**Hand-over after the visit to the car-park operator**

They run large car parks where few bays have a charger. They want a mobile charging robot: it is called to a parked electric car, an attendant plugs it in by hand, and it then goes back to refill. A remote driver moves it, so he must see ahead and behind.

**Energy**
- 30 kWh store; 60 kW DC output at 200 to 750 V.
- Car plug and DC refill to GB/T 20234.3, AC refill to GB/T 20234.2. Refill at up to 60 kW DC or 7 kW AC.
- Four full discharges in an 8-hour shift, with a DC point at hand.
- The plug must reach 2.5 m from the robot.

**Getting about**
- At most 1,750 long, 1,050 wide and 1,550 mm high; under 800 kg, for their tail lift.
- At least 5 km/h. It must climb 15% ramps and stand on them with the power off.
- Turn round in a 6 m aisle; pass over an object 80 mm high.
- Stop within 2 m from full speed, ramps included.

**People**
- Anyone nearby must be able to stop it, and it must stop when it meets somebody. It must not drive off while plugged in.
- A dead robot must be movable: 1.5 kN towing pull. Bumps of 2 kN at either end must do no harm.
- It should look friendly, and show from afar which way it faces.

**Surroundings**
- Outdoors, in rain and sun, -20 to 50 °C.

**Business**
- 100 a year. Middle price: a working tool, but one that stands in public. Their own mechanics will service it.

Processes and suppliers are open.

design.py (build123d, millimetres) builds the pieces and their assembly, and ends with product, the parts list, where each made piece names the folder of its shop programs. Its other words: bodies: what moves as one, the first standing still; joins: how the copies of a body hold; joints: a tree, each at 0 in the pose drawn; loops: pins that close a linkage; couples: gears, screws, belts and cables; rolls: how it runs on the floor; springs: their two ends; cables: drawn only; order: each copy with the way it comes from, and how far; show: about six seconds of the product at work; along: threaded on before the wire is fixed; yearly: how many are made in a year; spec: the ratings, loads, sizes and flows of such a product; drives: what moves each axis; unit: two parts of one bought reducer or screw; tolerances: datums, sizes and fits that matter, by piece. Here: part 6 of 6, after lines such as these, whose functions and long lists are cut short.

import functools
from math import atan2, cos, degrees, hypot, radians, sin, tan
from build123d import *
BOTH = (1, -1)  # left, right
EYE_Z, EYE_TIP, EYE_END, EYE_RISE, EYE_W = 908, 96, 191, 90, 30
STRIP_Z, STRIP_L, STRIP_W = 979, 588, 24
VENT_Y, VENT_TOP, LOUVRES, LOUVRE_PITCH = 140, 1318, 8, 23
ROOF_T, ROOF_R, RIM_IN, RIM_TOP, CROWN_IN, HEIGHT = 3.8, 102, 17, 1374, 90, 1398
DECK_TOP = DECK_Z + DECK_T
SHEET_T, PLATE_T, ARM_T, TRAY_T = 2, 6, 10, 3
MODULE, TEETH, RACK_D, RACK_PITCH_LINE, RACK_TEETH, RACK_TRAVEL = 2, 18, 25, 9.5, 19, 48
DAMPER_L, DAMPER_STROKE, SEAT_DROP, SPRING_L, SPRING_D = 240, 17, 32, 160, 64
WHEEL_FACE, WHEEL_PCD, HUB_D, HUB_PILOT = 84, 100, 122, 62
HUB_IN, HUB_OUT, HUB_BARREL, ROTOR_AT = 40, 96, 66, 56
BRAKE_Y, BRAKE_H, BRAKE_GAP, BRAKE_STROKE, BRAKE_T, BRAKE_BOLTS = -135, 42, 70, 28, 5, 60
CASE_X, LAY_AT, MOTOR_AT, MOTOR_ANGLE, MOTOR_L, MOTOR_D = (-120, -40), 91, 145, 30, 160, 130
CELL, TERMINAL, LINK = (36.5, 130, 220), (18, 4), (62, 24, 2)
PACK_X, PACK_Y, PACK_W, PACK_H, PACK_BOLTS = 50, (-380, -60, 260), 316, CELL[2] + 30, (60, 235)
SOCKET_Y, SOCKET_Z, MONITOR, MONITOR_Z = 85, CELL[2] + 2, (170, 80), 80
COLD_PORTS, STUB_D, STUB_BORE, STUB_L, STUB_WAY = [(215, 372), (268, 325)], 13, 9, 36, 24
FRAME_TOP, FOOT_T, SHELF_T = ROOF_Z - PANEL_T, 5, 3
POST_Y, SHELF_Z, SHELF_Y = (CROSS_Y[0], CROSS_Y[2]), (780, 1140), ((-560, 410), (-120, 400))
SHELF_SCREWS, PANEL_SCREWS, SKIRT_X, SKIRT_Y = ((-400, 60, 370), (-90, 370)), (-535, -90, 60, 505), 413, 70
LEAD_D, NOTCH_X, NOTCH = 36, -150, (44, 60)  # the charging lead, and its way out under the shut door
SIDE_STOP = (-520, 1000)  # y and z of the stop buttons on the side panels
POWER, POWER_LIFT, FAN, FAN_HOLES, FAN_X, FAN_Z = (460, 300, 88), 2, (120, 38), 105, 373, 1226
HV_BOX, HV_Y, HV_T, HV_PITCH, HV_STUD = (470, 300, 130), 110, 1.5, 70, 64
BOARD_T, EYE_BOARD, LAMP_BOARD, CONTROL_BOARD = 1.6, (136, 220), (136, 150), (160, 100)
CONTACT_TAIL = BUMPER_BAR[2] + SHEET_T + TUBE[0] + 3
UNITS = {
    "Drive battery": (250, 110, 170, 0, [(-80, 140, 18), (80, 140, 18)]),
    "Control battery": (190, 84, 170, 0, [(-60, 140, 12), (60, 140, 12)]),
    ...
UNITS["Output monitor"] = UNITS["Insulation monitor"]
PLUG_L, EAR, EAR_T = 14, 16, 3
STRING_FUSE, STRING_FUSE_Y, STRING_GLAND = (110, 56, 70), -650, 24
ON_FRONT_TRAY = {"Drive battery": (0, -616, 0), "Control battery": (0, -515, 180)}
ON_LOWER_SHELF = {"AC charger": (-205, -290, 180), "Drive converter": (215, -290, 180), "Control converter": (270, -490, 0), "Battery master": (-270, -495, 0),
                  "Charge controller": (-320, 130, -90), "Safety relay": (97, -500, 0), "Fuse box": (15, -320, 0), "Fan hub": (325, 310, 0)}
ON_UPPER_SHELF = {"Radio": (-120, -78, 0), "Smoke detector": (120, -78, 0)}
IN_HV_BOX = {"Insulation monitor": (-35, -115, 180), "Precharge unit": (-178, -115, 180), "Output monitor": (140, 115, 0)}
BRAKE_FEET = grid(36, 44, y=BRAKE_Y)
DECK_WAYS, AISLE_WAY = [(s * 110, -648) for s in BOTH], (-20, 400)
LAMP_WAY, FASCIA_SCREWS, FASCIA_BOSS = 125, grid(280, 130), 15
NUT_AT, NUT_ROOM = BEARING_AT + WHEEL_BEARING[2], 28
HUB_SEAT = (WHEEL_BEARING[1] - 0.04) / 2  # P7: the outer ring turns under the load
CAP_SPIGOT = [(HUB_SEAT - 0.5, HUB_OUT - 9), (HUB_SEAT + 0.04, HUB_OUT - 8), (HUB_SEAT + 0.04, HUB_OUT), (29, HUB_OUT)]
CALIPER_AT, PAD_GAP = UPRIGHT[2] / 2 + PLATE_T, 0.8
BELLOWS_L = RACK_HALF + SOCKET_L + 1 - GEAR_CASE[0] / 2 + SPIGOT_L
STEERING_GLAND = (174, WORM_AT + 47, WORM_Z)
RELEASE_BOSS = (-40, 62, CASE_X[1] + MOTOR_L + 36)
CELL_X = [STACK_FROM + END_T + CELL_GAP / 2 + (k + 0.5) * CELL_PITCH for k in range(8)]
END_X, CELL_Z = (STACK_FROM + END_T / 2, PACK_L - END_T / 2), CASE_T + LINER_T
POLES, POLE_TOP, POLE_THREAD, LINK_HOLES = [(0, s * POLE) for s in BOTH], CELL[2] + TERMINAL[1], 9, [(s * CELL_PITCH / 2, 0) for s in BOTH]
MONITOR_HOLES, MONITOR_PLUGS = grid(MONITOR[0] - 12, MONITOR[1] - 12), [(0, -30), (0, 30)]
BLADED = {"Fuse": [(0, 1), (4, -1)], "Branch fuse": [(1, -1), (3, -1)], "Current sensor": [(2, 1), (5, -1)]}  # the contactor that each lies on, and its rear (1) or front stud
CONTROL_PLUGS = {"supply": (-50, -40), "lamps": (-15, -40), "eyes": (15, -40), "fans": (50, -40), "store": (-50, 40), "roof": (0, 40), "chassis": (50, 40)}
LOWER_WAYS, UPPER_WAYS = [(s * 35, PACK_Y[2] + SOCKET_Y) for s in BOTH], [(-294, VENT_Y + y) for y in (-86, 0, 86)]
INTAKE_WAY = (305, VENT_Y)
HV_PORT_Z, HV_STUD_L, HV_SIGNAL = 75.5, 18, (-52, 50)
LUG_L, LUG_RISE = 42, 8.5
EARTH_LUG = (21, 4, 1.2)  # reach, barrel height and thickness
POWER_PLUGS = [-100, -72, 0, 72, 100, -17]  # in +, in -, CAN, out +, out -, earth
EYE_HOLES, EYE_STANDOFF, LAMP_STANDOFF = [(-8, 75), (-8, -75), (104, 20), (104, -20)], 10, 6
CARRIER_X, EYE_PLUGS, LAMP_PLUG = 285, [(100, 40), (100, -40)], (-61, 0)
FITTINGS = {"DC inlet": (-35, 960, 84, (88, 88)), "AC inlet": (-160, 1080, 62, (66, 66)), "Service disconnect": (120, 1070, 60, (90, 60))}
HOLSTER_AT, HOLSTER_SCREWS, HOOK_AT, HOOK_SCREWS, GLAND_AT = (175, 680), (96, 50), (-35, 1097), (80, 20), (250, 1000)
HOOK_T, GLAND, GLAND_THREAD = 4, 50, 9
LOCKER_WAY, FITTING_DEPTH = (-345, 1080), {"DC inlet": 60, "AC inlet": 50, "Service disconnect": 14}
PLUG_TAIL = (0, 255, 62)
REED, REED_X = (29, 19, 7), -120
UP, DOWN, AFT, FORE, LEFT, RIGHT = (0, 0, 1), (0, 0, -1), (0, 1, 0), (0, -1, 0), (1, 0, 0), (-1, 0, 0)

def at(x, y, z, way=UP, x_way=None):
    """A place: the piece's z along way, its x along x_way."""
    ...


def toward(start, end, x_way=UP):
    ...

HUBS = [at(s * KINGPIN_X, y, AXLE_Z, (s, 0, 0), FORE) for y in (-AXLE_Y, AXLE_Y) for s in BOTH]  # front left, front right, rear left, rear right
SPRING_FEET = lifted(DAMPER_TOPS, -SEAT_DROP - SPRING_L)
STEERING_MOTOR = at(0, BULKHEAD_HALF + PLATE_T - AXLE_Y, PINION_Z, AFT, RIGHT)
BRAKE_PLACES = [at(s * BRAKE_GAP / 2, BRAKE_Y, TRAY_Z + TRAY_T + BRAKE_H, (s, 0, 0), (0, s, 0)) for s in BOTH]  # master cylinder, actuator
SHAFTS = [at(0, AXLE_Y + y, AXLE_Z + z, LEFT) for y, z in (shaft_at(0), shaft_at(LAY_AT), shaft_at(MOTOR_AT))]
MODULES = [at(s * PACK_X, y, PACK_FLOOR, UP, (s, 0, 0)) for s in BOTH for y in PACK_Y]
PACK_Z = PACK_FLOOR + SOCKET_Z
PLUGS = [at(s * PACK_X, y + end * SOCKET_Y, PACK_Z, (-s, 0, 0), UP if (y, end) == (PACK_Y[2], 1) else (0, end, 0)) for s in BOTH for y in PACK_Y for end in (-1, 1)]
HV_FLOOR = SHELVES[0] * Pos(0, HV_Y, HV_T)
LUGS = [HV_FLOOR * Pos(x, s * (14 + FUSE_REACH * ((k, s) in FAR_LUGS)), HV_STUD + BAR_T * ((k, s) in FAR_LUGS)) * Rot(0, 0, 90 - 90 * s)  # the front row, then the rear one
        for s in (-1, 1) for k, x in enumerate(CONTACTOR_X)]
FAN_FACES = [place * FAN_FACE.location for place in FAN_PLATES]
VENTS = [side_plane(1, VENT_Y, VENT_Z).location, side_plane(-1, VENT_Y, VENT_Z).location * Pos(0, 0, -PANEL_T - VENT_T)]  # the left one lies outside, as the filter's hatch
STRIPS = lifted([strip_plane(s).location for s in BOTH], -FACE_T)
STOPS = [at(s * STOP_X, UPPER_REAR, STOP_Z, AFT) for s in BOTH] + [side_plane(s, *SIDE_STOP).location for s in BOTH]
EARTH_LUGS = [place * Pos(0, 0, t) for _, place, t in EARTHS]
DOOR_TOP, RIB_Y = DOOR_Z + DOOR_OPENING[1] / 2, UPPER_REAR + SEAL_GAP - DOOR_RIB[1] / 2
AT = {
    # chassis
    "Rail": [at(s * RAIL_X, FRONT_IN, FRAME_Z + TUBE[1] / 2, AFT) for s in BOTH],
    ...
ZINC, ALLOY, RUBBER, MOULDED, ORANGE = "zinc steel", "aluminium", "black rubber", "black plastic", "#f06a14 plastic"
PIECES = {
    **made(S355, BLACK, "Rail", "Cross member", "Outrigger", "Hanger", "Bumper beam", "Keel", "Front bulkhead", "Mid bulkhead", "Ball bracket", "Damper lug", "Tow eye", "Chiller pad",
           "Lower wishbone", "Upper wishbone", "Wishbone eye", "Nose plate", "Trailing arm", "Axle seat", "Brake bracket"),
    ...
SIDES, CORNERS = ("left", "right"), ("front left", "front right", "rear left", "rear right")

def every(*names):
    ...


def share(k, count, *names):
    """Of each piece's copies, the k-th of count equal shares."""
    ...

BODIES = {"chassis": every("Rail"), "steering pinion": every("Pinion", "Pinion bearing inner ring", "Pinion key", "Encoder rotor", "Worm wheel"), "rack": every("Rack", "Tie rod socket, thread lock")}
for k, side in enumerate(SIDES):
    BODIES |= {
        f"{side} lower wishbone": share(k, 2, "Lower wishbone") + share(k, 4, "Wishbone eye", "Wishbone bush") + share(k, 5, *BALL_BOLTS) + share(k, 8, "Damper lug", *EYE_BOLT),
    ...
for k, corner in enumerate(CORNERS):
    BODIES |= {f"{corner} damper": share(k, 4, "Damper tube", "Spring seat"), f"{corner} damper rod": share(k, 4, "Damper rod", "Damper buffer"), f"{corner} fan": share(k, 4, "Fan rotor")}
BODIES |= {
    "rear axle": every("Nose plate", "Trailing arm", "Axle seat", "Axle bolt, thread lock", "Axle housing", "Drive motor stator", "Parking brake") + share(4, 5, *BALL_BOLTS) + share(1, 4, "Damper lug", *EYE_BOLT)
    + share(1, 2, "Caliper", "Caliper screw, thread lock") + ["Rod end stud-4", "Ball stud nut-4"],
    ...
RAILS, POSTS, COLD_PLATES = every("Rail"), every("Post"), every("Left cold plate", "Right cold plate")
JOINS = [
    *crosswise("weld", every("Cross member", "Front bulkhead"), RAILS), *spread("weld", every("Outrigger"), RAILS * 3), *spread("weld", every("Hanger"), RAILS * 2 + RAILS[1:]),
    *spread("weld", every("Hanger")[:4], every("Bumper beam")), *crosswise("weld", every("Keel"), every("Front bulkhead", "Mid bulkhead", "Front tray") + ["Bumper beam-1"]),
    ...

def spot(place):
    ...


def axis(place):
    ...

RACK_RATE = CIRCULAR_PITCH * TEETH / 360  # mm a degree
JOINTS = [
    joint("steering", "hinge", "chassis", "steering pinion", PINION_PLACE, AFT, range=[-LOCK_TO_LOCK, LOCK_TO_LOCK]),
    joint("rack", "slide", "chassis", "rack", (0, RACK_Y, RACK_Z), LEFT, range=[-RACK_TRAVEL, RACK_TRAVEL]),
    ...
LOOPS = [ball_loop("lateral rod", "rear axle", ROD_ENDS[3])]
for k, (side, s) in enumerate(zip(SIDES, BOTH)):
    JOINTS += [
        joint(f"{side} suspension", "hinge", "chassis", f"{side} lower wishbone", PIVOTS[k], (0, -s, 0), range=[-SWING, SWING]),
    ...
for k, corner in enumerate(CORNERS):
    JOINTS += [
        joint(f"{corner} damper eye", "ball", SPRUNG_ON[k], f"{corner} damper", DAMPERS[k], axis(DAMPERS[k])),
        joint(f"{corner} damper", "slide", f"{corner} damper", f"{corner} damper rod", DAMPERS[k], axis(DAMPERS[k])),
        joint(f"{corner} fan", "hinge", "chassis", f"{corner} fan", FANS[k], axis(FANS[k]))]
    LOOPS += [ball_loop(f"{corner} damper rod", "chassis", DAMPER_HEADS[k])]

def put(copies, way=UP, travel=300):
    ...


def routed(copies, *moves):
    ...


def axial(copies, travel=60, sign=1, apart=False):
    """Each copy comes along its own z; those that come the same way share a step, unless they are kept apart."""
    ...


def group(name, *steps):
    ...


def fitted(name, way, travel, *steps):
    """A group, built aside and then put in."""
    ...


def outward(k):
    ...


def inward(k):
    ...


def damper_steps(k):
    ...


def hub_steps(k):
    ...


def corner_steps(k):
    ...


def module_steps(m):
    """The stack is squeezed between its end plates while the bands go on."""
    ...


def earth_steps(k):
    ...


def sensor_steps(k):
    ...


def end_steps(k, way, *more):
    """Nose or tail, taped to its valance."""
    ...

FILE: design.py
def side_steps(k):
    """A side panel comes off sideways, after the flank and its sill."""
    side = SIDES[k]
    vent = axial(["Louvre plate-2"], 60, -1) if k else axial(every("Hatch nut"), 20)
    return (fitted(f"{side} side", outward(k), 200, put(every(f"{side.title()} side panel")), axial(share(k, 2, "Skirt nut"), 20), earth_steps(4 + k), vent,
                   axial(share(k + 2, 4, "Stop button body", "Stop button head")), axial(share(k + 2, 4, "Stop button nut")))
            + fitted(f"{side} flank", outward(k), 100, put(share(k, 2, "Sill")), sensor_steps(2 + k), axial(share(k, 2, "Flank tape"), 20), put(every(f"{side.title()} flank panel"), outward(k), 100), put(share(k, 2, "Flank seal"), inward(k), 30)))


ORDER = [step for steps in (
    put(RAILS), put(every("Cross member", "Outrigger"), DOWN, 100), put(every("Hanger", "Front bulkhead"), DOWN, 320), put(every("Keel"), FORE, 750), put(every("Bumper beam", "Mid bulkhead"), DOWN, 320),
    axial(every("Outrigger sleeve", "Beam sleeve"), 70, -1), put(["Ball bracket-1"], AFT, 60), put(["Ball bracket-2"], LEFT, 60), put(share(2, 4, "Damper lug") + every("Tow eye", "Chiller pad"), DOWN, 60), put(share(6, 8, "Damper lug"), LEFT, 60), put(share(7, 8, "Damper lug"), RIGHT, 60),
    group("front tray", put(every("Front tray")), axial(every("Tray nut")[:-len(BRAKE_FEET)], 20)), routed(["@front tray"], (0, 0, 6), (700, 0, 0)), put(every("Bulkhead grommet", "Edge trim"), FORE, 20),
    group("steering gear", put(every("Rack housing")), axial(every("Rack bush")), put(every("Rack"), LEFT, 200), axial(every("Rack bellows"), 100), put(every("Pinion"), AFT, 100),
          put(share(0, 2, "Pinion bearing inner ring", "Pinion bearing outer ring"), AFT, 100), put(share(1, 2, "Pinion bearing inner ring", "Pinion bearing outer ring"), FORE, 60),
          put(every("Pinion key"), UP, 20), put(every("Steering encoder", "Encoder rotor"), FORE, 40), axial(every("Encoder screw, thread lock"))),
    routed(["@steering gear"], (0, -70, 0), (0, 0, 400)), axial(every("Rack housing screw, thread lock"), 30),
    routed(every("Steering motor", "Worm wheel"), (0, 70, 0), (0, 0, 40), (-500, 0, 0)), axial(every("Steering motor screw, thread lock"), 90),
    corner_steps(0), corner_steps(1), *(put(share(k, 4, "Pivot shim"), outward(k), 40) for k in range(4)), axial(every("Pivot bolt, thread lock"), 30),
    fitted("rear suspension", DOWN, 450, put(every("Nose plate")), put(every("Trailing arm")), put(every("Axle seat"), DOWN, 60), put(share(1, 4, "Damper lug"), UP, 60),
           put(share(4, 5, "Ball joint housing", "Ball joint stud, thread lock"), FORE, 70), axial(share(4, 5, "Ball joint bolt")), axial(share(4, 5, "Ball joint nut")),
           put(every("Axle housing", "Left half shaft", "Right half shaft", "Differential", "Lay shaft", "Drive motor rotor", "Drive motor stator", "Parking brake")), axial(every("Axle bolt, thread lock")),
           axial(every("Drive key"), 10), hub_steps(2), hub_steps(3), damper_steps(2), damper_steps(3),
           fitted("lateral rod", UP, 200, put(every("Lateral rod")), *(put(share(k, 4, "Rod end jam nut"), inward(k), 40) + put(share(k, 4, "Rod end housing", "Rod end stud"), inward(k), 40) for k in (2, 3))),
           axial(["Ball stud nut-4"])),
    axial(["Ball stud nut-3", "Ball stud nut-5"], 30), axial(share(1, 2, "Damper bolt"), 45, apart=True), axial(share(1, 2, "Damper nut"), 20, apart=True),
    group("brake tray", put(every("Mid tray")), axial(every("Tray nut")[-len(BRAKE_FEET):], 20),
          fitted("brake unit", UP, 100, put(every("Brake bracket")), axial(every("Brake unit nut"), 15), put(every("Master cylinder", "Master piston"), LEFT, 60),
                 put(every("Brake actuator", "Actuator rod"), RIGHT, 40), axial(every("Brake unit screw, thread lock"), 20)), axial(every("Brake bracket screw, thread lock"), 100)),
    routed(["@brake tray"], (0, 3, 6), (700, 0, 0)), axial(every("Tray screw"), 40, apart=True), routed(every(*ON_FRONT_TRAY), (0, 0, 35), (600, 0, 0)), routed(every("Motor controller"), (0, -30, 0), (0, 0, 250)),
    routed(every("Servo driver"), (0, -30, 0), (300, 0, 0)), axial(every("Bay screw, nylon patch"), 45, apart=True),
    fitted("deck", UP, 100, put(every("Deck")), axial(every("Deck nut", "String fuse nut"), 20), axial(every("Housing stud"), 20, -1), earth_steps(3), put(every("Deck grommet", "Aisle grommet", "Kerb"), UP, 20)),
    *(fitted(f"{side} cold plate", UP, 100, put([COLD_PLATES[k]]), put(share(k, 2, "Cold plate lid"), UP, 20), put(share(k, 2, "Coolant stub"), DOWN, 20)) for k, side in enumerate(SIDES)),
    *(module_steps(m) for m in range(len(MODULES))), axial(every("Module bolt, thread lock"), 30), axial(every("Power plug"), 15), put(every("String fuse"), UP, 100), axial(every("String fuse screw, nylon patch"), 20),
    fitted("upper frame", UP, 900, put(every("Post foot")), put(POSTS), put(every("Long rail"), LEFT, 900), put(every("Cross rail")), put(every("Rail sleeve"), UP, 40)),
    *(axial(share(k, 2, "Frame bolt"), 100) + axial(share(k, 2, "Frame nut"), 30) for k in (0, 1)),
    *(routed(every("Wheel housing")[k::2], (0, 0, -14), (BOTH[k] * 200, 0, 0)) for k in (0, 1)), *(routed(share(k, 4, "Housing nut"), (0, 0, -30), (BOTH[k % 2] * 200, 0, 0)) for k in range(4)),
    put(every("Chiller"), DOWN, 300), axial(every("Chiller screw, thread lock"), 20),
    group("lower shelf", put(every("Lower shelf")), axial(every("Lower shelf nut"), 20), earth_steps(2), axial(every("Controller standoff"), 20, -1), put(every("Shelf grommet")[:len(LOWER_WAYS)], UP, 20),
          fitted("HV box", UP, 150, put(every("HV box")), earth_steps(10)), put(every("Body controller board", "Fire suppressor", *ON_LOWER_SHELF)),
          axial(every("HV grommet", "Signal grommet"), 20, -1), put(every("Contactor", "Insulator", *IN_HV_BOX)), axial(every("Lower shelf screw, nylon patch", "Controller screw, nylon patch")), put(every(*BLADED)), put(every("Cable lug")), put(every("Busbar")),
          axial(every("Terminal nut")), fitted("HV lid", UP, 100, put(every("HV lid")), earth_steps(11)), axial(every("HV lid screw"))),
    routed(["@lower shelf"], (0, 0, 30), (900, 0, 0)), axial(every("Shelf screw")[:2 * len(SHELF_SCREWS[0])], 20, apart=True),
    group("upper shelf", put(every("Upper shelf")), axial(every("Upper shelf nut"), 20), earth_steps(9)), routed(["@upper shelf"], (0, 0, 30), (900, 0, 0)), axial(every("Shelf screw")[2 * len(SHELF_SCREWS[0]):], 20), put(every("Shelf grommet")[len(LOWER_WAYS):] + every("Intake grommet"), UP, 20),
    fitted("power rack", UP, 300, put(every("Power module")), put(["Duct wall-1"], AFT, 60), put(["Duct wall-2"], FORE, 60), axial(every("Power module screw, thread lock"))),
    *(fitted(f"{side} fans", Plane(FAN_FACES[k]).y_dir, 300, put(share(k, 2, "Fan plate")), axial(share(k, 2, "Fan nut"), 20), *(put(share(n, 4, "Fan frame", "Fan rotor"), inward(k), 60) for n in (k, k + 2)),
             axial(share(k, 2, "Fan screw, nylon patch"))) for k, side in enumerate(SIDES)),
    put(every(*ON_UPPER_SHELF)), axial(every("Upper shelf screw, nylon patch"), 20), put(every("Duct lid")), axial(every("Duct lid screw"), 20), axial(every("Duct collar"), 80),
    fitted("locker", AFT, 300, put(every("Locker")), earth_steps(0), earth_steps(1), earth_steps(8), put(every("Wall rib"), AFT, 150), axial(every(*FITTINGS, "Holster", "Cable hook", "Cable gland", "Locker grommet", "Key switch", "Jump socket"), 100),
           put(every("Release body", "Release handle"), AFT, 40), axial(every("Fitting screw", "Gland nut", "Control nut")), axial(every("DC inlet cap", "AC inlet cap"), 20), put(every("Charging plug"), UP, 60)),
    axial(every("Locker screw")), put(every("Face rib"), FORE, 30), *(put(every("Seam seal")[k::2], outward(k), 30) for k in (0, 1)),
    fitted("face", FORE, 250, put(every("Face panel")), axial(every("Eye lens", "Strip lens"), 20), axial(every("Light bar", "Face tape"), 20, -1),
           fitted("eyes", AFT, 200, put(every("Face carrier")), axial(share(0, 2, "End nut"), 20), axial(every("Eye standoff"), 20, -1), axial(every("Eye board"), 30, -1), axial(every("Eye screw, nylon patch"), 20), sensor_steps(5))),
    fitted("rear wall", AFT, 200, put(every("Rear panel")), axial(share(1, 2, "End nut") + every("Hinge clinch nut"), 20), earth_steps(6), sensor_steps(6), put(every("Door post", "Door switch"), FORE, 30), put(every("Sill trim"), UP, 20),
           *(put(share(k, 4, "Stop button body", "Stop button head"), AFT, 60) for k in (0, 1)), axial(share(0, 2, "Stop button nut"))),
    end_steps(0, FORE, axial(every("Lamp standoff"), 20, -1), put(every("Lamp grommet"), FORE, 20), axial(every("Lamp board")), axial(every("Lamp screw, nylon patch")),
              fitted("fascia", FORE, 60, put(every("Fascia bezel")), put(every("Fascia window"), AFT, 40), put(every("Short lamp lens", "Middle lamp lens", "Long lamp lens"), FORE, 20), axial(every("Fascia boss"), 20)),
              axial(every("Fascia screw, nylon patch"), 20)),
    end_steps(1, AFT), axial(every("End screw, thread lock"), 350),
    *(fitted(f"{end} bumper", way, 100, put(share(k, 2, "Bumper")), axial(share(k, 2, "Contact strip"), 150, -1), axial(share(k, 2, "Bumper bar"), 150, -1)) for k, (end, way) in enumerate((("front", FORE), ("rear", AFT)))), axial(every("Bumper bolt, thread lock"), 52),
    side_steps(0), side_steps(1), *(routed(share(k, 6, "Skirt screw, thread lock"), (0, 0, -60), (BOTH[k // 3] * 100, 0, 0)) for k in (0, 2, 3, 5)),
    *(axial(share(k, 6, "Skirt screw, thread lock"), 360) for k in (1, 4)), axial(every("Top screw")),
    fitted("filter hatch", axis(VENTS[0]), 60, put(["Louvre plate-1"]), axial(every("Air filter"), 20, -1)), axial(every("Hatch screw, nylon patch"), 20),
    group("roof", put(every("Roof cap")), put(every("Roof tape", "Roof seal"), DOWN, 100), put(every("Roof hook"), DOWN, 100), fitted("roof bracket", DOWN, 100, put(every("Roof bracket")), axial(every("Roof nut")))),
    routed(["@roof"], (0, -25, 0), (0, 0, 120)), *(routed(share(k, 2, "Roof screw, nylon patch"), (0, 0, -140), (-s * 150, 0, 0), (0, 300, 0)) for k, s in enumerate(BOTH)),
    group("door", put(every("Door")), earth_steps(7), put(every("Door seal", "Door magnet") + every("Door stiffener")[:2], FORE, 30), put(every("Door stiffener")[2:] + every("Lead flap"), FORE, 30),
          *(put(share(k, 2, "Fixed leaf", "Moving leaf"), AFT, 30) for k in (0, 1)), put(every("Lock barrel", "Lock plug"), AFT, 40),
          axial(every("Hinge nut", "Lock nut")), put(every("Lock cam"), FORE, 20), axial(every("Lock screw, thread lock"))),
    routed(["@door"], (11, 0, 0), (0, 60, 0)), axial(every("Hinge screw, nylon patch")),
    *(put(share(k, 4, "Rim", "Tyre"), outward(k), 200) for k in range(4)), axial(every("Wheel bolt, thread lock")), axial(every("Wheel disc")), axial(every("Centre washer")), axial(every("Centre screw, nylon patch")),
) for step in steps]


# ---------------------------------------------------------------- cables and hoses

def cable(d, finish, *corners, moves=(None, 0)):
    """Straight runs between corners, bent to 3.2 diameters; moves: the body that carries the last so many corners."""
    line, through = [Vector(c.position if isinstance(c, Location) else c) for c in corners], []
    ways = [(b - a).normalized() for a, b in zip(line, line[1:])]
    for k, corner in enumerate(line):
        into, onward = ways[max(k - 1, 0)], ways[min(k, len(ways) - 1)]
        back = 3.2 * d * tan(radians(into.get_angle(onward) / 2))
        for point, way in ((corner - into * back, into), (corner + onward * back, onward)):
            if not through or (point - Vector(through[-1][1])).length > 1:
                through.append([moves[0] if k >= len(line) - moves[1] else "chassis", [round(c, 2) for c in point], [round(c, 4) for c in way]])
    return {"d": d, "finish": finish, "through": through}


def lead(place, length, shift=(0, 0)):
    """A terminal, and the first corner straight out of it."""
    return [place * Pos(*shift, z) for z in (0, length)]


def plug(unit, number, copy=0):
    x, z, _ = UNITS[unit][4][number]
    return AT[unit][copy] * at(x, -UNITS[unit][1] / 2 - PLUG_L, z, FORE)


def out_of(unit, number, length, shift=0):
    return lead(plug(unit, number), length, (shift, 0))


def into(unit, number, length, shift=0):
    return out_of(unit, number, length, shift)[::-1]


def above(place, z):
    return (*spot(place)[:2], z)


def level(corners, z):
    """Out of a terminal, then up or down to a height."""
    return [*corners, above(corners[-1], z)]


def lug(number, length, shift=0):
    return lead(LUGS[number] * at(0, LUG_L, HV_PORT_Z + SHELF_Z[0] + SHELF_T - LUGS[number].position.Z, AFT), length, (shift, 0))


def board_plug(name, z, shift=0):
    place = AT["Body controller board"][0] * Pos(*CONTROL_PLUGS[name], BOARD_T) * Pos(shift, 0)
    return [place, above(place, z)]


def behind(name, x, z, length):
    return lead(AT[name][0] * at(x, z, -FITTING_DEPTH[name], DOWN), length)


def power_plug(tier, number, length):
    return lead(AT["Power module"][tier] * at(POWER[0] / 2 + PLUG_L, POWER_PLUGS[number], POWER[2] / 2, LEFT), length)


def eye_plug(k, number, length):
    return lead(AT["Eye board"][k] * at(*EYE_PLUGS[number], 0, DOWN), length)


def earth(number, length):
    return lead(EARTH_LUGS[number] * at(0, *EARTH_LUG[:2], AFT), length)


def stud_top(contactor, side):
    """Straight down onto a contactor's stud."""
    return lead(AT["Contactor"][contactor] * Pos(0, side * 14, HV_STUD + HV_STUD_L), 22)[::-1]


def between(start, z, end, *ways):
    """Up from one terminal, level past any corners, and down to the other."""
    return [*level(start, z), *((x, y, z) for x, y in ways), *level(end, z)[::-1]]


def sensor_plug(name, copy, length, shift=0):
    return lead(plug(name, 0, copy), length, (shift, 0))


def locker_back(name, depth, length):
    return lead(AT[name][0] * at(0, 0, -depth, DOWN), length)


def fan_plug(k, side):
    return lead(FAN_FACES[k] * at(BOTH[k] * side * 10, 42, -SHEET_T - FAN[1], DOWN), 27)


HV, LV, SIGNAL, EARTH, HOSE = ORANGE, "#b3261e plastic", "#55585c plastic", "#6fa832 plastic", RUBBER
STUD_WAY = HV_FLOOR.position.Z + HV_STUD + HV_STUD_L + 22
PACK_PLUGS = [p * at(42, 0, 26, LEFT) for p in PLUGS]
GLAND_BACK = AT["Cable gland"][0] * at(0, 0, -GLAND_THREAD, DOWN)
UNIONS = [p * at(92, 0, CALIPER_AT - 10, DOWN) for p in HUBS]
OUTLETS = [BRAKE_PLACES[0] * at(s * 24, 0, z, (s, 0, 0)) for s in (-1, 1) for z in (102, 80)]
FRONT_HOSE_WAYS = [[*lead(OUTLETS[0], 36), (222, -195, 225)], [*level(lead(OUTLETS[1], 26), 305), (-222, -185, 305)]]  # the right hose crosses over the steering motor
REAR_HOSE_WAYS = [[*lead(OUTLETS[3], 15), (140, -70, 248), (230, -70, 248)], [*lead(OUTLETS[2], 60), (-230, -51, 225)]]  # the left hose crosses over the right one
MOTOR_BLOCK, BRAKE_LEAD = SHAFTS[2] * at(-26, MOTOR_D / 2 + 8, CASE_X[1] + 95, RIGHT), SHAFTS[2] * at(-58, 0, CASE_X[1] + MOTOR_L + 25, RIGHT)
PLUG_LEAD = AT["Charging plug"][0] * toward(PLUG_TAIL, 2 * Vector(PLUG_TAIL) - Vector(0, 130, 0), LEFT)
HV_WAY, STUBS = AT["Signal grommet"][0], [p * at(0, 0, -STUB_L, DOWN) for p in AT["Coolant stub"]]
HOSE_Z, AISLE_Z, HOOK_Z, MONITOR_FACE, SENSE_Z = plug("Chiller", 0).position.Z, DECK_TOP + 16, HOOK_AT[1] + LEAD_D, LAMP_STANDOFF + BOARD_T, PACK_H - 11

# Supply rails
#   store 307 V, 210 A, and 240 A at the least charge, where the charger backs off (70 mm2): six modules of 300 A cells in series, string fuse between the two rows, service disconnect, 315 A fuse,
#     current sensor, contactors 1 and 3, precharge unit. It feeds both power modules and, through two 50 A fuses (10 mm2), the drive converter and the control converter;
#     the DC inlet (200 A at most, contactors 2 and 4) and the AC charger refill it.
#   output 200 to 750 V, 200 A (70 mm2): power modules, fuse, current sensor, contactors 5 and 6, charging lead.
#   drive 48 V, 70 A peak (2 x 16 mm2): drive converter and drive battery. The motor controller runs the drive motor, its encoder and its parking brake,
#     and passes supply and CAN to the chiller (25 A) and to the servo driver, which runs the steering motor, its encoder and the brake actuator.
#   control 12 V, 24 A (2 x 4 mm2): control converter, control battery or jump socket, and the fuse box, whose main relay the key switch closes. Its ways feed the body controller (10 A, 1.25 mm2),
#     the safety relay with the coils (10 A), the battery master (5 A) and the charge controller with the car's auxiliary supply (15 A).
#     The body controller switches lamps, eyes, light bars and the fan hub, reads the smoke detector
#     and feeds the radio, which has both cameras and the horn. The battery master reads the cell monitors, the current sensors and the insulation monitors, and switches the coils' returns.
# Stop circuit
#   The four stop buttons and the remote control's stop lie in the safety relay's two channels. Its contacts carry the supply of all six contactor coils and the torque-off inputs of motor controller
#     and servo driver, so that a stop opens store and lead, sets the parking brake and applies the service brake without any program.
#   The radars and the bumpers' switching strips stop the drives only, and so do the door switch and the holster's switch: the robot can't leave while its lead is out.
#   The service disconnect's interlock has the load taken off before its blades part.
# Earth
#   Store and output float; one monitor watches the store against the frame, the other the lead. The earth contacts of both inlets and of the lead meet on a stud in the locker, and locker, shelves,
#     high-voltage box and lid, deck, side panels, rear panel and door are bonded to it, each on a bare stud of its own, and the power modules through their plugs.
CABLES = [
    # store
    *(cable(16, HV, PACK_PLUGS[k], PACK_PLUGS[k + 1]) for k in (1, 3, 7, 9)),
    *(cable(16, HV, PACK_PLUGS[k], *lead(AT["String fuse"][0] * Pos(s * STRING_GLAND, 0, STRING_FUSE[2] + PLUG_L), PACK_Z - DECK_TOP - STRING_FUSE[2] - PLUG_L)[::-1]) for k, s in zip((0, 6), BOTH)),
    cable(16, HV, *lead(PACK_PLUGS[5], 230), *behind("Service disconnect", 14, 0, 78)[::-1]),
    cable(16, HV, *behind("Service disconnect", -14, 0, 118), *level(lug(6, 59), FITTINGS["Service disconnect"][1])[::-1]),
    cable(16, HV, *lead(PACK_PLUGS[11], 100), *lug(8, 40)[::-1]),
    cable(16, HV, *behind("DC inlet", 17, 0, 52), *lug(7, 159)[::-1]), cable(16, HV, *behind("DC inlet", -17, 0, 52), *lug(9, 159)[::-1]),
    cable(14, HV, *behind("AC inlet", 0, 0, 500), *level(out_of("AC charger", 0, 50), 1000)[::-1]),
    *(cable(3, HV, *out_of(unit, 1, 14, shift), (x, y, STUD_WAY - 60), (x, y, STUD_WAY), *stud_top(contactor, side)) for unit, shift, x, y, contactor, side in (
        ("Precharge unit", -2, -146, 51, 0, -1), ("Precharge unit", 2, -208, 51, 0, 1), ("Insulation monitor", 2, -70, 51, 1, -1), ("Insulation monitor", -2, 0, 51, 3, -1),
        ("Output monitor", -2, 137, 169, 4, 1), ("Output monitor", 2, 143, 169, 5, 1))),
    # earth
    cable(7, EARTH, *behind("DC inlet", 0, -22, 25), (-110, 350, 938), (-190, 431, 970), *earth(0, 49)[::-1]), cable(5, EARTH, *behind("AC inlet", 0, -15, 20), (-250, 365, 1065), *earth(0, 100)[::-1]),
    cable(7, EARTH, *lead(GLAND_BACK, 28, (13, 0)), (190, 400, 1022), (-190, 400, 1022), *earth(0, 72)[::-1]),
    cable(7, EARTH, *earth(1, 24), *earth(2, 29)[::-1]), cable(7, EARTH, *earth(1, 14), (-250, 426, DECK_TOP + 4), (-250, 495, DECK_TOP + 4), *earth(3, 29)[::-1]),
    *(cable(5, EARTH, *earth(3, 18 + 24 * k), (s * 310, 484 + 24 * k, DECK_TOP + 4), *earth(4 + k, 35)[::-1]) for k, s in enumerate(BOTH)), cable(5, EARTH, *earth(8, 20), (231, 560, 510), *earth(6, 45)[::-1]),
    cable(5, EARTH, *earth(6, 20), (125, 627, 640), (150, 664, 780), *earth(7, 40)[::-1], moves=("door", 2)),
    cable(6, EARTH, *level(power_plug(0, 5, 50), 1112), (-326, 190, 1112), (-326, 262, 1112), *earth(9, 22)[::-1]), cable(7, EARTH, *earth(9, 26), (-270, 300, 1000), (-257, 330, 810), *earth(2, 22)[::-1]),
    cable(7, EARTH, *earth(2, 44), *earth(10, 60)[::-1]), cable(5, EARTH, *earth(10, 42), *earth(11, 48)[::-1]),
    # power modules and charging lead
    *(cable(16, HV, *level(power_plug(0, pole, 52), z), (-296, -95, z), *level(lead(lug(k, 0)[0], 95 + lug(k, 0)[0].position.Y), z)[::-1]) for pole, k, z in ((0, 0, 965), (1, 2, 985), (3, 4, 1005), (4, 5, 1025))),
    *(cable(d, finish, *power_plug(1, pole, 46), *power_plug(0, pole, 46)[::-1]) for pole, (d, finish) in enumerate([(14, HV), (14, HV), (6, SIGNAL), (14, HV), (14, HV), (6, EARTH)])),
    cable(16, HV, *lead(GLAND_BACK, 96, (0, -8)), *lug(10, 166)[::-1]), cable(16, HV, *lead(GLAND_BACK, 66, (0, 8)), *lug(11, 196)[::-1]),
    cable(LEAD_D, RUBBER, *lead(GLAND_BACK, -172), (250, 600, 535), (-151, 600, 535), (-151, 600, HOOK_Z), (81, 600, HOOK_Z), (81, 560, 590), (-190, 560, 590),
          (-190, 560, HOOK_Z + 38), (175, 641, HOOK_Z + 38), *lead(PLUG_LEAD, 130)[::-1]),
    # converters and low-voltage batteries
    *(cable(7, HV, *lug(k, reach, s * 4), *into(unit, number, out, shift)) for k, reach, s, unit, number, out, shift in (
        (1, 80, 1, "AC charger", 1, 70, 4), (3, 130, 1, "AC charger", 1, 23, -4), (1, 88, -1, "Drive converter", 0, 82, -4), (3, 115, -1, "Drive converter", 0, 50, 4))),
    cable(8, HV, *between(out_of("Drive converter", 0, 28), 875, out_of("Control converter", 1, 28))),
    cable(14, LV, *level(out_of("Drive converter", 1, 46), 905), (215, -520, 905), (102, -654, 905), (102, -654, 440), *level(out_of("Drive battery", 1, 47), 400)[::-1]),
    cable(14, LV, *level(out_of("Drive battery", 0, 47), 414), (-30, -540, 404), (-76, -480, 362), (-76, -200, 362), (-165, -130, 362), (-165, -55, 362), (-165, -55, 245), *into("Motor controller", 0, 46)),
    cable(8, LV, *out_of("Control converter", 0, 50), (120, -660, 700), (120, -660, 375), (50, -560, 375), (50, -416, 375), *into("Control battery", 0, 43)),
    cable(8, LV, *out_of("Control battery", 1, 43), (-45, -416, 375), (-45, -560, 375), (-104, -655, 375), (-104, -655, 860), (34, -655, 860), *level(out_of("Fuse box", 4, 27, -2), 860)[::-1]),
    cable(7, LV, *level(out_of("Fuse box", 4, 40, 3), 1050), (-222, -300, 1050), (-222, 340, 1050), (-210, 372, 870), *locker_back("Jump socket", 36, 26)[::-1]),
    cable(5, SIGNAL, *level(out_of("Fuse box", 2, 18), 1040), (-205, -280, 1040), (-205, 335, 1040), *locker_back("Key switch", 36, 40)[::-1]),
    *(cable(d, LV, *between(out_of("Fuse box", way, out), z, end, *ways)) for d, way, out, z, end, ways in (
        (6, 0, 20, 920, out_of("Charge controller", 3, 23), [(-412, -380), (-412, 70)]), (5, 1, 28, 846, out_of("Battery master", 3, 44), [(-170, -417), (-170, -598)]),
        (6, 3, 38, 842, board_plug("supply", 810), [(-85, -500)]), (6, 5, 20, 850, out_of("Safety relay", 4, 20), [(97, -440)]))),
    # drives
    cable(16, HV, *out_of("Motor controller", 4, 53), (70, 50, 238), *lead(MOTOR_BLOCK, 90)[::-1], moves=("rear axle", 2)),
    cable(8, SIGNAL, *out_of("Motor controller", 3, 34), (80, 10, 262), (80, 50, 262), *lead(BRAKE_LEAD, 40)[::-1], moves=("rear axle", 2)),
    cable(9, LV, *out_of("Motor controller", 2, 30), (40, -98, 261), (216, -98, 261), *into("Servo driver", 0, 32)),
    cable(7, SIGNAL, *out_of("Servo driver", 1, 26), (210, -135, 345), *lead(BRAKE_PLACES[1] * at(0, 82, 126, AFT), 38)[::-1]),
    cable(9, SIGNAL, *out_of("Servo driver", 2, 38), (222, -118, 372), (150, -218, 343), *lead(STEERING_MOTOR * at(*STEERING_GLAND, AFT), 43)[::-1]),
    cable(6, SIGNAL, *out_of("Servo driver", 3, 50), (234, -160, 390), (55, -160, 390), (55, -240, 350), (55, -300, 350), *lead(AT["Steering encoder"][0] * at(0, 28, 16, AFT), 110)[::-1]),
    cable(6, HOSE, *locker_back("Release body", 10, 22), (-14, AISLE_WAY[1], 540), (-14, AISLE_WAY[1], 412), (110, 260, 412), (125, 130, 405),
          *lead(SHAFTS[2] * at(*RELEASE_BOSS, RIGHT), 55)[::-1], moves=("rear axle", 2)),  # Bowden cable of the brake release
    # chiller, and its hoses in series through both cold plates
    cable(12, LV, *out_of("Motor controller", 0, 46), (-70, 60, 245), (-70, 60, 445), (20, 200, 445), (20, 380, 445), *into("Chiller", 2, 50)),
    *(cable(19, HOSE, STUBS[2 * k], above(STUBS[2 * k], HOSE_Z), plug("Chiller", k)) for k in (0, 1)), cable(19, HOSE, *between(STUBS[1:2], HOSE_Z, STUBS[3:])),
    # stop circuit
    cable(7, SIGNAL, *out_of("Safety relay", 1, 60), (122, -640, 720), (122, -640, 378), (72, -560, 378), (72, -400, 378), (72, -330, 325), (72, -175, 325), (-35, -102, 325), (-35, -102, 263), *into("Motor controller", 1, 28)),
    cable(5, SIGNAL, *out_of("Motor controller", 1, 40, 3), (-18, -84, 251), (10, -84, 280), (202, -84, 285), *into("Servo driver", 4, 18)),
    cable(4, SIGNAL, *level(out_of("Safety relay", 3, 16), 932), (-20, -200, 932), (-268, -60, 932), (-268, HV_WAY.position.Y + 2.5, 932), *(HV_WAY * Pos(2.5, 0, z) for z in (-33, 17)), *lead(AT["Contactor"][0] * at(-27, 0, 25, RIGHT), 16)[::-1]),
    *(cable(4, SIGNAL, a * Pos(27, 0, 25), b * Pos(-27, 0, 25)) for a, b in zip(AT["Contactor"], AT["Contactor"][1:])),
    cable(6, SIGNAL, *between(board_plug("chassis", 810), 870, out_of("Safety relay", 2, 26), (142, -455))),
    cable(4, SIGNAL, *between(out_of("Safety relay", 5, 16), 1100, out_of("Radio", 1, 20))),
    *(cable(d, SIGNAL, *level(out_of("Safety relay", 0, out, shift), z), (LOCKER_WAY[0], -500, z), (LOCKER_WAY[0], y, z), (LOCKER_WAY[0], y, end[0].position.Z), *end[::-1]) for d, out, shift, y, z, end in (
        (6, 26, 2, 620, LOCKER_WAY[1] + 1.5, lead(STOPS[1] * at(0, 0, -47, DOWN), 27)),
        (3, 16, -3, 645, LOCKER_WAY[1] - 3, [*lead(AT["Door switch"][0] * at(-REED[0] / 2, 0, REED[2] / 2, RIGHT), 40), (-175, 645, DOOR_TOP + 12)]))),
    cable(6, SIGNAL, *lead(STOPS[1] * at(0, 5, -47, DOWN), 20), *lead(STOPS[0] * at(0, 5, -47, DOWN), 20)[::-1]),
    cable(6, SIGNAL, *level(out_of("Safety relay", 0, 76, 2), SIDE_STOP[1]), *lead(STOPS[2] * at(0, 0, -47, DOWN), 27)[::-1]),
    cable(6, SIGNAL, *lead(STOPS[2] * at(0, 5, -47, DOWN), 20), *lead(STOPS[3] * at(0, 5, -47, DOWN), 20)[::-1]),
    cable(3, SIGNAL, *between(out_of("Safety relay", 0, 36, -3), 945, locker_back("Holster", 6, 12), (275, -400), (275, 419))),
    cable(5, SIGNAL, *out_of("Safety relay", 6, 50, -2), (93, -638, 720), (93, -638, 445), *sensor_plug("Radar", 0, 35, 2.5)[::-1]),
    cable(5, SIGNAL, *out_of("Safety relay", 6, 24, 2), (69, -562, AISLE_Z), (-26, -552, AISLE_Z), (-26, AISLE_WAY[1], AISLE_Z), (-26, AISLE_WAY[1], 415), (-26, 640, 415), *sensor_plug("Radar", 1, 30, 2.5)[::-1]),
    *(cable(4, SIGNAL, *level(lead(AT["Contact strip"][k] * Pos(0, 0, -CONTACT_TAIL), -13), 426), *sensor_plug("Radar", k, 16, -2.5)[::-1]) for k in (0, 1)),
    # the side radars are wired through the rear one
    cable(5, SIGNAL, *sensor_plug("Radar", 1, 40, 2.5), (-38, 640, 415), (-38, 130, 415), (-400, 30, 415), *sensor_plug("Radar", 3, 46, -2.5)[::-1]),
    cable(5, SIGNAL, *sensor_plug("Radar", 3, 46, 2.5), *sensor_plug("Radar", 2, 46)[::-1]),
    # store and charge control
    cable(6, SIGNAL, *between(board_plug("store", 810), 855, out_of("Battery master", 1, 21, 3))),
    *(cable(4, SIGNAL, *lead(AT["Cell monitor board"][m] * Pos(*MONITOR_PLUGS[0], BOARD_T), 14), *(MODULES[m] * Pos(MONITOR_FACE + 14, y, z) for y, z in ((10, 95), (10, 180), (0, SOCKET_Z))),
            *((x + dx, y, z) for dx, y, z in ((0, MODULES[m].position.Y, PACK_Z), (0, MODULES[m].position.Y, low), (0, front, low), (-190, front, low), (-190, front, 760))), *into("Battery master", 2, 30, x / 5))
      for m, x in enumerate((30, 20, 10, -30, -20, -10)) for low, front in [(520 + 6 * m, -585 - 5 * m)]),
    *(cable(3, SIGNAL, *lead(AT["Cell monitor board"][m] * Pos(*MONITOR_PLUGS[1], BOARD_T), 23), *(MODULES[m] * Pos(x, 0, z) for x, z in ((MONITOR_FACE + 23, SENSE_Z), (CELL_X[-1], SENSE_Z), (CELL_X[-1], CELL_Z + POLE_TOP + LINK[2]))))
      for m in range(len(MODULES))),  # sense wires
    cable(5, SIGNAL, *level(out_of("Battery master", 1, 30, -3), 890), (-262, HV_WAY.position.Y - 2.5, 890), *(HV_WAY * Pos(-2.5, 0, z) for z in (-27, 33)), *into("Precharge unit", 2, 18.5)),
    cable(5, SIGNAL, *out_of("Precharge unit", 0, 22), *into("Insulation monitor", 2, 22)),
    cable(3, SIGNAL, *lead(AT["Current sensor"][0] * at(-18, 6, 6, RIGHT), 17), HV_FLOOR * Pos(-70, 60, 40), HV_FLOOR * Pos(-70, -42, 40), *into("Insulation monitor", 2, 31, -3)),
    cable(4, SIGNAL, *out_of("Insulation monitor", 0, 24), *lead(AT["Contactor"][3] * at(0, -27, 15, FORE), 16)[::-1]),
    cable(4, SIGNAL, *out_of("Insulation monitor", 0, 34, 3), HV_FLOOR * Pos(0, -25, 15), HV_FLOOR * Pos(0, 55, 15), *into("Output monitor", 0, 18)),

    cable(3, SIGNAL, *lead(AT["Current sensor"][1] * at(-18, 6, 6, RIGHT), 20), HV_FLOOR * Pos(213, 57, 40), *into("Output monitor", 2, 16)),
    cable(6, SIGNAL, *between(out_of("Battery master", 0, 24), 895, out_of("Charge controller", 2, 23), (-402, -420))),
    cable(6, SIGNAL, *between(out_of("Charge controller", 1, 23), 1100, power_plug(0, 2, 40))),
    *(cable(5, SIGNAL, *between(out_of("Charge controller", 0, 23, shift), z, end, (-402, y))) for shift, y, z, end in ((-3, 280, 1030, behind("DC inlet", 0, 22, 97)), (3, 368, 1096, lead(GLAND_BACK, 60, (-13, 0))))),
    cable(3, SIGNAL, *level(out_of("Charge controller", 4, 31), 1048), (-410, 378, 1048), *behind("Service disconnect", 0, -22, 45)[::-1]),
    cable(6, SIGNAL, *out_of("Charge controller", 2, 23, 4), (-402, -150, 818), *into("AC charger", 2, 26)),
    cable(6, SIGNAL, *between(out_of("AC charger", 2, 20), 902, out_of("Drive converter", 2, 22))),
    # roof, cameras, fans and lamps
    *(cable(5, SIGNAL, *between(board_plug("roof", 810, s * 3), 1060, out_of(unit, 0, 20))) for s, unit in ((-1, "Radio"), (1, "Smoke detector"))),
    cable(4, SIGNAL, *between(out_of("Radio", 2, 20), 1215, sensor_plug("Camera", 0, 10))),
    cable(4, SIGNAL, *level(out_of("Radio", 4, 20), LOCKER_WAY[1]), *((LOCKER_WAY[0] + 7, y, z) for y, z in ((-147, LOCKER_WAY[1]), (664, LOCKER_WAY[1]), (664, 1328))), *sensor_plug("Camera", 1, 14)[::-1]),
    cable(4, SIGNAL, *out_of("Radio", 3, 40), (-122, -652, 1120), (-122, -652, 400), (-105, -700, 330), *sensor_plug("Horn", 0, 29)[::-1]),
    cable(6, SIGNAL, *between(board_plug("fans", 810), 1090, out_of("Fan hub", 0, 22), (349, -200))),
    *(cable(4, SIGNAL, *level(out_of("Fan hub", 1 + n, 16 + 8 * n), 1095 - 8 * n), *((INTAKE_WAY[0], VENT_Y + 6 * side, z) for z in (1095 - 8 * n, 1155)), *fan_plug(0, side)[::-1]) for n, side in enumerate(BOTH)),
    *(cable(4, SIGNAL, *between(out_of("Fan hub", 3 + n, 32 + 8 * n), 1069 - 8 * n, fan_plug(1, side), (-250, VENT_Y + 10 * side))) for n, side in enumerate(BOTH)),
    *(cable(4, SIGNAL, *board_plug("eyes", EYE_Z + s * EYE_PLUGS[1][1], 2 * s), *eye_plug(k, 1, 30)[::-1]) for k, s in enumerate(BOTH)),
    *(cable(4, SIGNAL, *eye_plug(k, 0, 16), (s * 240, -695, 880), (s * 240, -695, 660), *lead(STRIPS[k] * at(0, 2 - STRIP_L / 2, -4, FORE), 27)[::-1]) for k, s in enumerate(BOTH)),
    *(cable(4, SIGNAL, *board_plug("lamps", 825, 2 * s), (s * 104, -634, 825), (s * 104, -634, 440), (s * LAMP_WAY, -700, 420), *lead(AT["Lamp grommet"][k] * Pos(0, 0, 10), -55)[::-1],
            AT["Lamp board"][k] * Pos(*LAMP_PLUG, BOARD_T + 2.4)) for k, s in enumerate(BOTH)),
    # brake hoses, M10 x 1; each chamber of the master cylinder feeds one front wheel and the rear wheel across from it
    *(cable(8, HOSE, *FRONT_HOSE_WAYS[k], (s * 222, -195 + 10 * k, 445), (s * 222, -480, 445), (s * 222, -480, 250), *lead(UNIONS[k], 40)[::-1], moves=(f"{SIDES[k]} knuckle", 2)) for k, s in enumerate(BOTH)),
    *(cable(8, HOSE, *REAR_HOSE_WAYS[k], (s * 230, 60, 225), (s * 270, 130, 290), (s * 318, 190, 222), *lead(UNIONS[k + 2], 28)[::-1], moves=("rear axle", 3)) for k, s in enumerate(BOTH)),
]


MOTOR_PEAK, MOTOR_RATED, MOTOR_RPM, STAGE, AXLE_LOSS = 16, 8, 1800, 5, 0.95
product = {
    "name": "Mobile charging robot",
    "yearly": 100,
    "pieces": PIECES,
    "bodies": BODIES,
    "joins": JOINS,
    "joints": JOINTS,
    "loops": LOOPS,
    "couples": [
        {"follows": "rack", "drive": "steering", "ratio": RACK_RATE, "between": ["Rack-1", "Pinion-1"]},
        # running straight; in a turn the differential lets the outer wheel run ahead
        *({"follows": f"rear {side} wheel", "drive": "drive", "ratio": 1, "between": every(f"{side.title()} half shaft", "Differential"), "unit": True} for side in SIDES),
        {"follows": "lay shaft", "drive": "drive", "ratio": -STAGE, "between": ["Lay shaft-1", "Differential-1"], "unit": True},
        {"follows": "drive rotor", "drive": "lay shaft", "ratio": -STAGE, "between": ["Drive motor rotor-1", "Lay shaft-1"], "unit": True}],
    "springs": [
        *({"copy": copy, "from": [f"{corner} damper", spot(foot)], "to": [f"{corner} damper rod", spot(foot * Pos(0, 0, SPRING_L))]} for copy, corner, foot in zip(every("Front spring", "Rear spring"), CORNERS, SPRING_FEET)),
        # the bellows only stretch with the rack, and push nothing
        *({"copy": copy, "from": ["chassis", spot(cuff)], "to": ["rack", spot(cuff * Pos(0, 0, BELLOWS_L))]} for copy, cuff in zip(every("Rack bellows"), AT["Rack bellows"]))],
    "drives": [
        {"joint": "drive", "by": ["Drive motor stator-1", "Drive motor rotor-1"], "rated": MOTOR_RATED * STAGE ** 2 * AXLE_LOSS, "peak": MOTOR_PEAK * STAGE ** 2 * AXLE_LOSS, "speed": 6 * MOTOR_RPM / STAGE ** 2, "brake": True},
        {"joint": "steering", "by": ["Steering motor-1", "Worm wheel-1"], "rated": 26, "peak": 50, "speed": 300},
        {"joint": "brake", "by": ["Brake actuator-1", "Actuator rod-1"], "rated": 1200, "peak": 1500, "speed": 95},
        *({"joint": f"{corner} fan", "by": share(k, 4, "Fan frame", "Fan rotor"), "rated": 0.025, "peak": 0.04, "speed": 27000} for k, corner in enumerate(CORNERS))],
    "rolls": {"along": list(FORE), "wheels": [[f"{corner} wheel", f"Tyre-{k + 1}"] for k, corner in enumerate(CORNERS)], "driven_by": "rear left wheel"},
    "tolerances": {
        **{hub: {"general": "ISO 2768-mK", "datums": [[45, 20, WHEEL_FACE], [HUB_SEAT, 0, HUB_OUT - 5]], "features": [{"at": [HUB_SEAT, 0, HUB_OUT - 5], "size": "JS7"}, {"at": [HUB_PILOT / 2, 0, WHEEL_FACE + 5], "size": "h8"}, *more]}
           for hub, more in (("Front hub", []), ("Drive hub", [{"at": [-12.5, 0, (HUB_IN + NUT_AT) / 2], "size": "H7"}]))},
        "Hub cap": {"general": "ISO 2768-mK", "datums": [[28, 0, HUB_OUT]], "features": [{"at": [CAP_SPIGOT[1][0], 0, HUB_OUT - 4], "size": "js7"}]}},
    "cables": CABLES,
    "order": ORDER,
    "show": [{"light": True, "seconds": 0.5}, {"move": {"drive": 270}, "seconds": 1.5}, {"move": {"steering": 140}, "seconds": 0.8}, {"move": {"steering": -140}, "seconds": 1}, {"move": {"steering": 0, "brake": BRAKE_STROKE}, "seconds": 0.7},
             {"move": {"lock": 90}, "seconds": 0.4}, {"move": {"door": 100, **{f"{corner} fan": 1440 for corner in CORNERS}}, "seconds": 1.5}],
    "spec": {
        "grams": 650000,
        "volts": 48, "watts": 1500, "run_hours": 8,  # the travel drive; the store is 307 V and 30.7 kWh, and the charger gives 60 kW at 200 to 750 V
        "size": [None, None, HEIGHT], "use": "vehicle, outdoor", "celsius": [-20, 50],
        "work": [{"drive": "steering", "by": "motor", "out": "rack", "travel": 2 * RACK_TRAVEL, "newtons": 1000, "rated": 26000}],
        "loads": [{"on": "Bumper-1", "newtons": 2000, "way": list(AFT)}, {"on": "Tow eye-1", "newtons": 1500, "way": list(AFT)}, {"on": "Cable hook-1", "newtons": 80, "way": list(DOWN)}],
        "mates": [["Front hub-1", "PCD 100"], ["Drive hub-1", "PCD 100"]]},
}
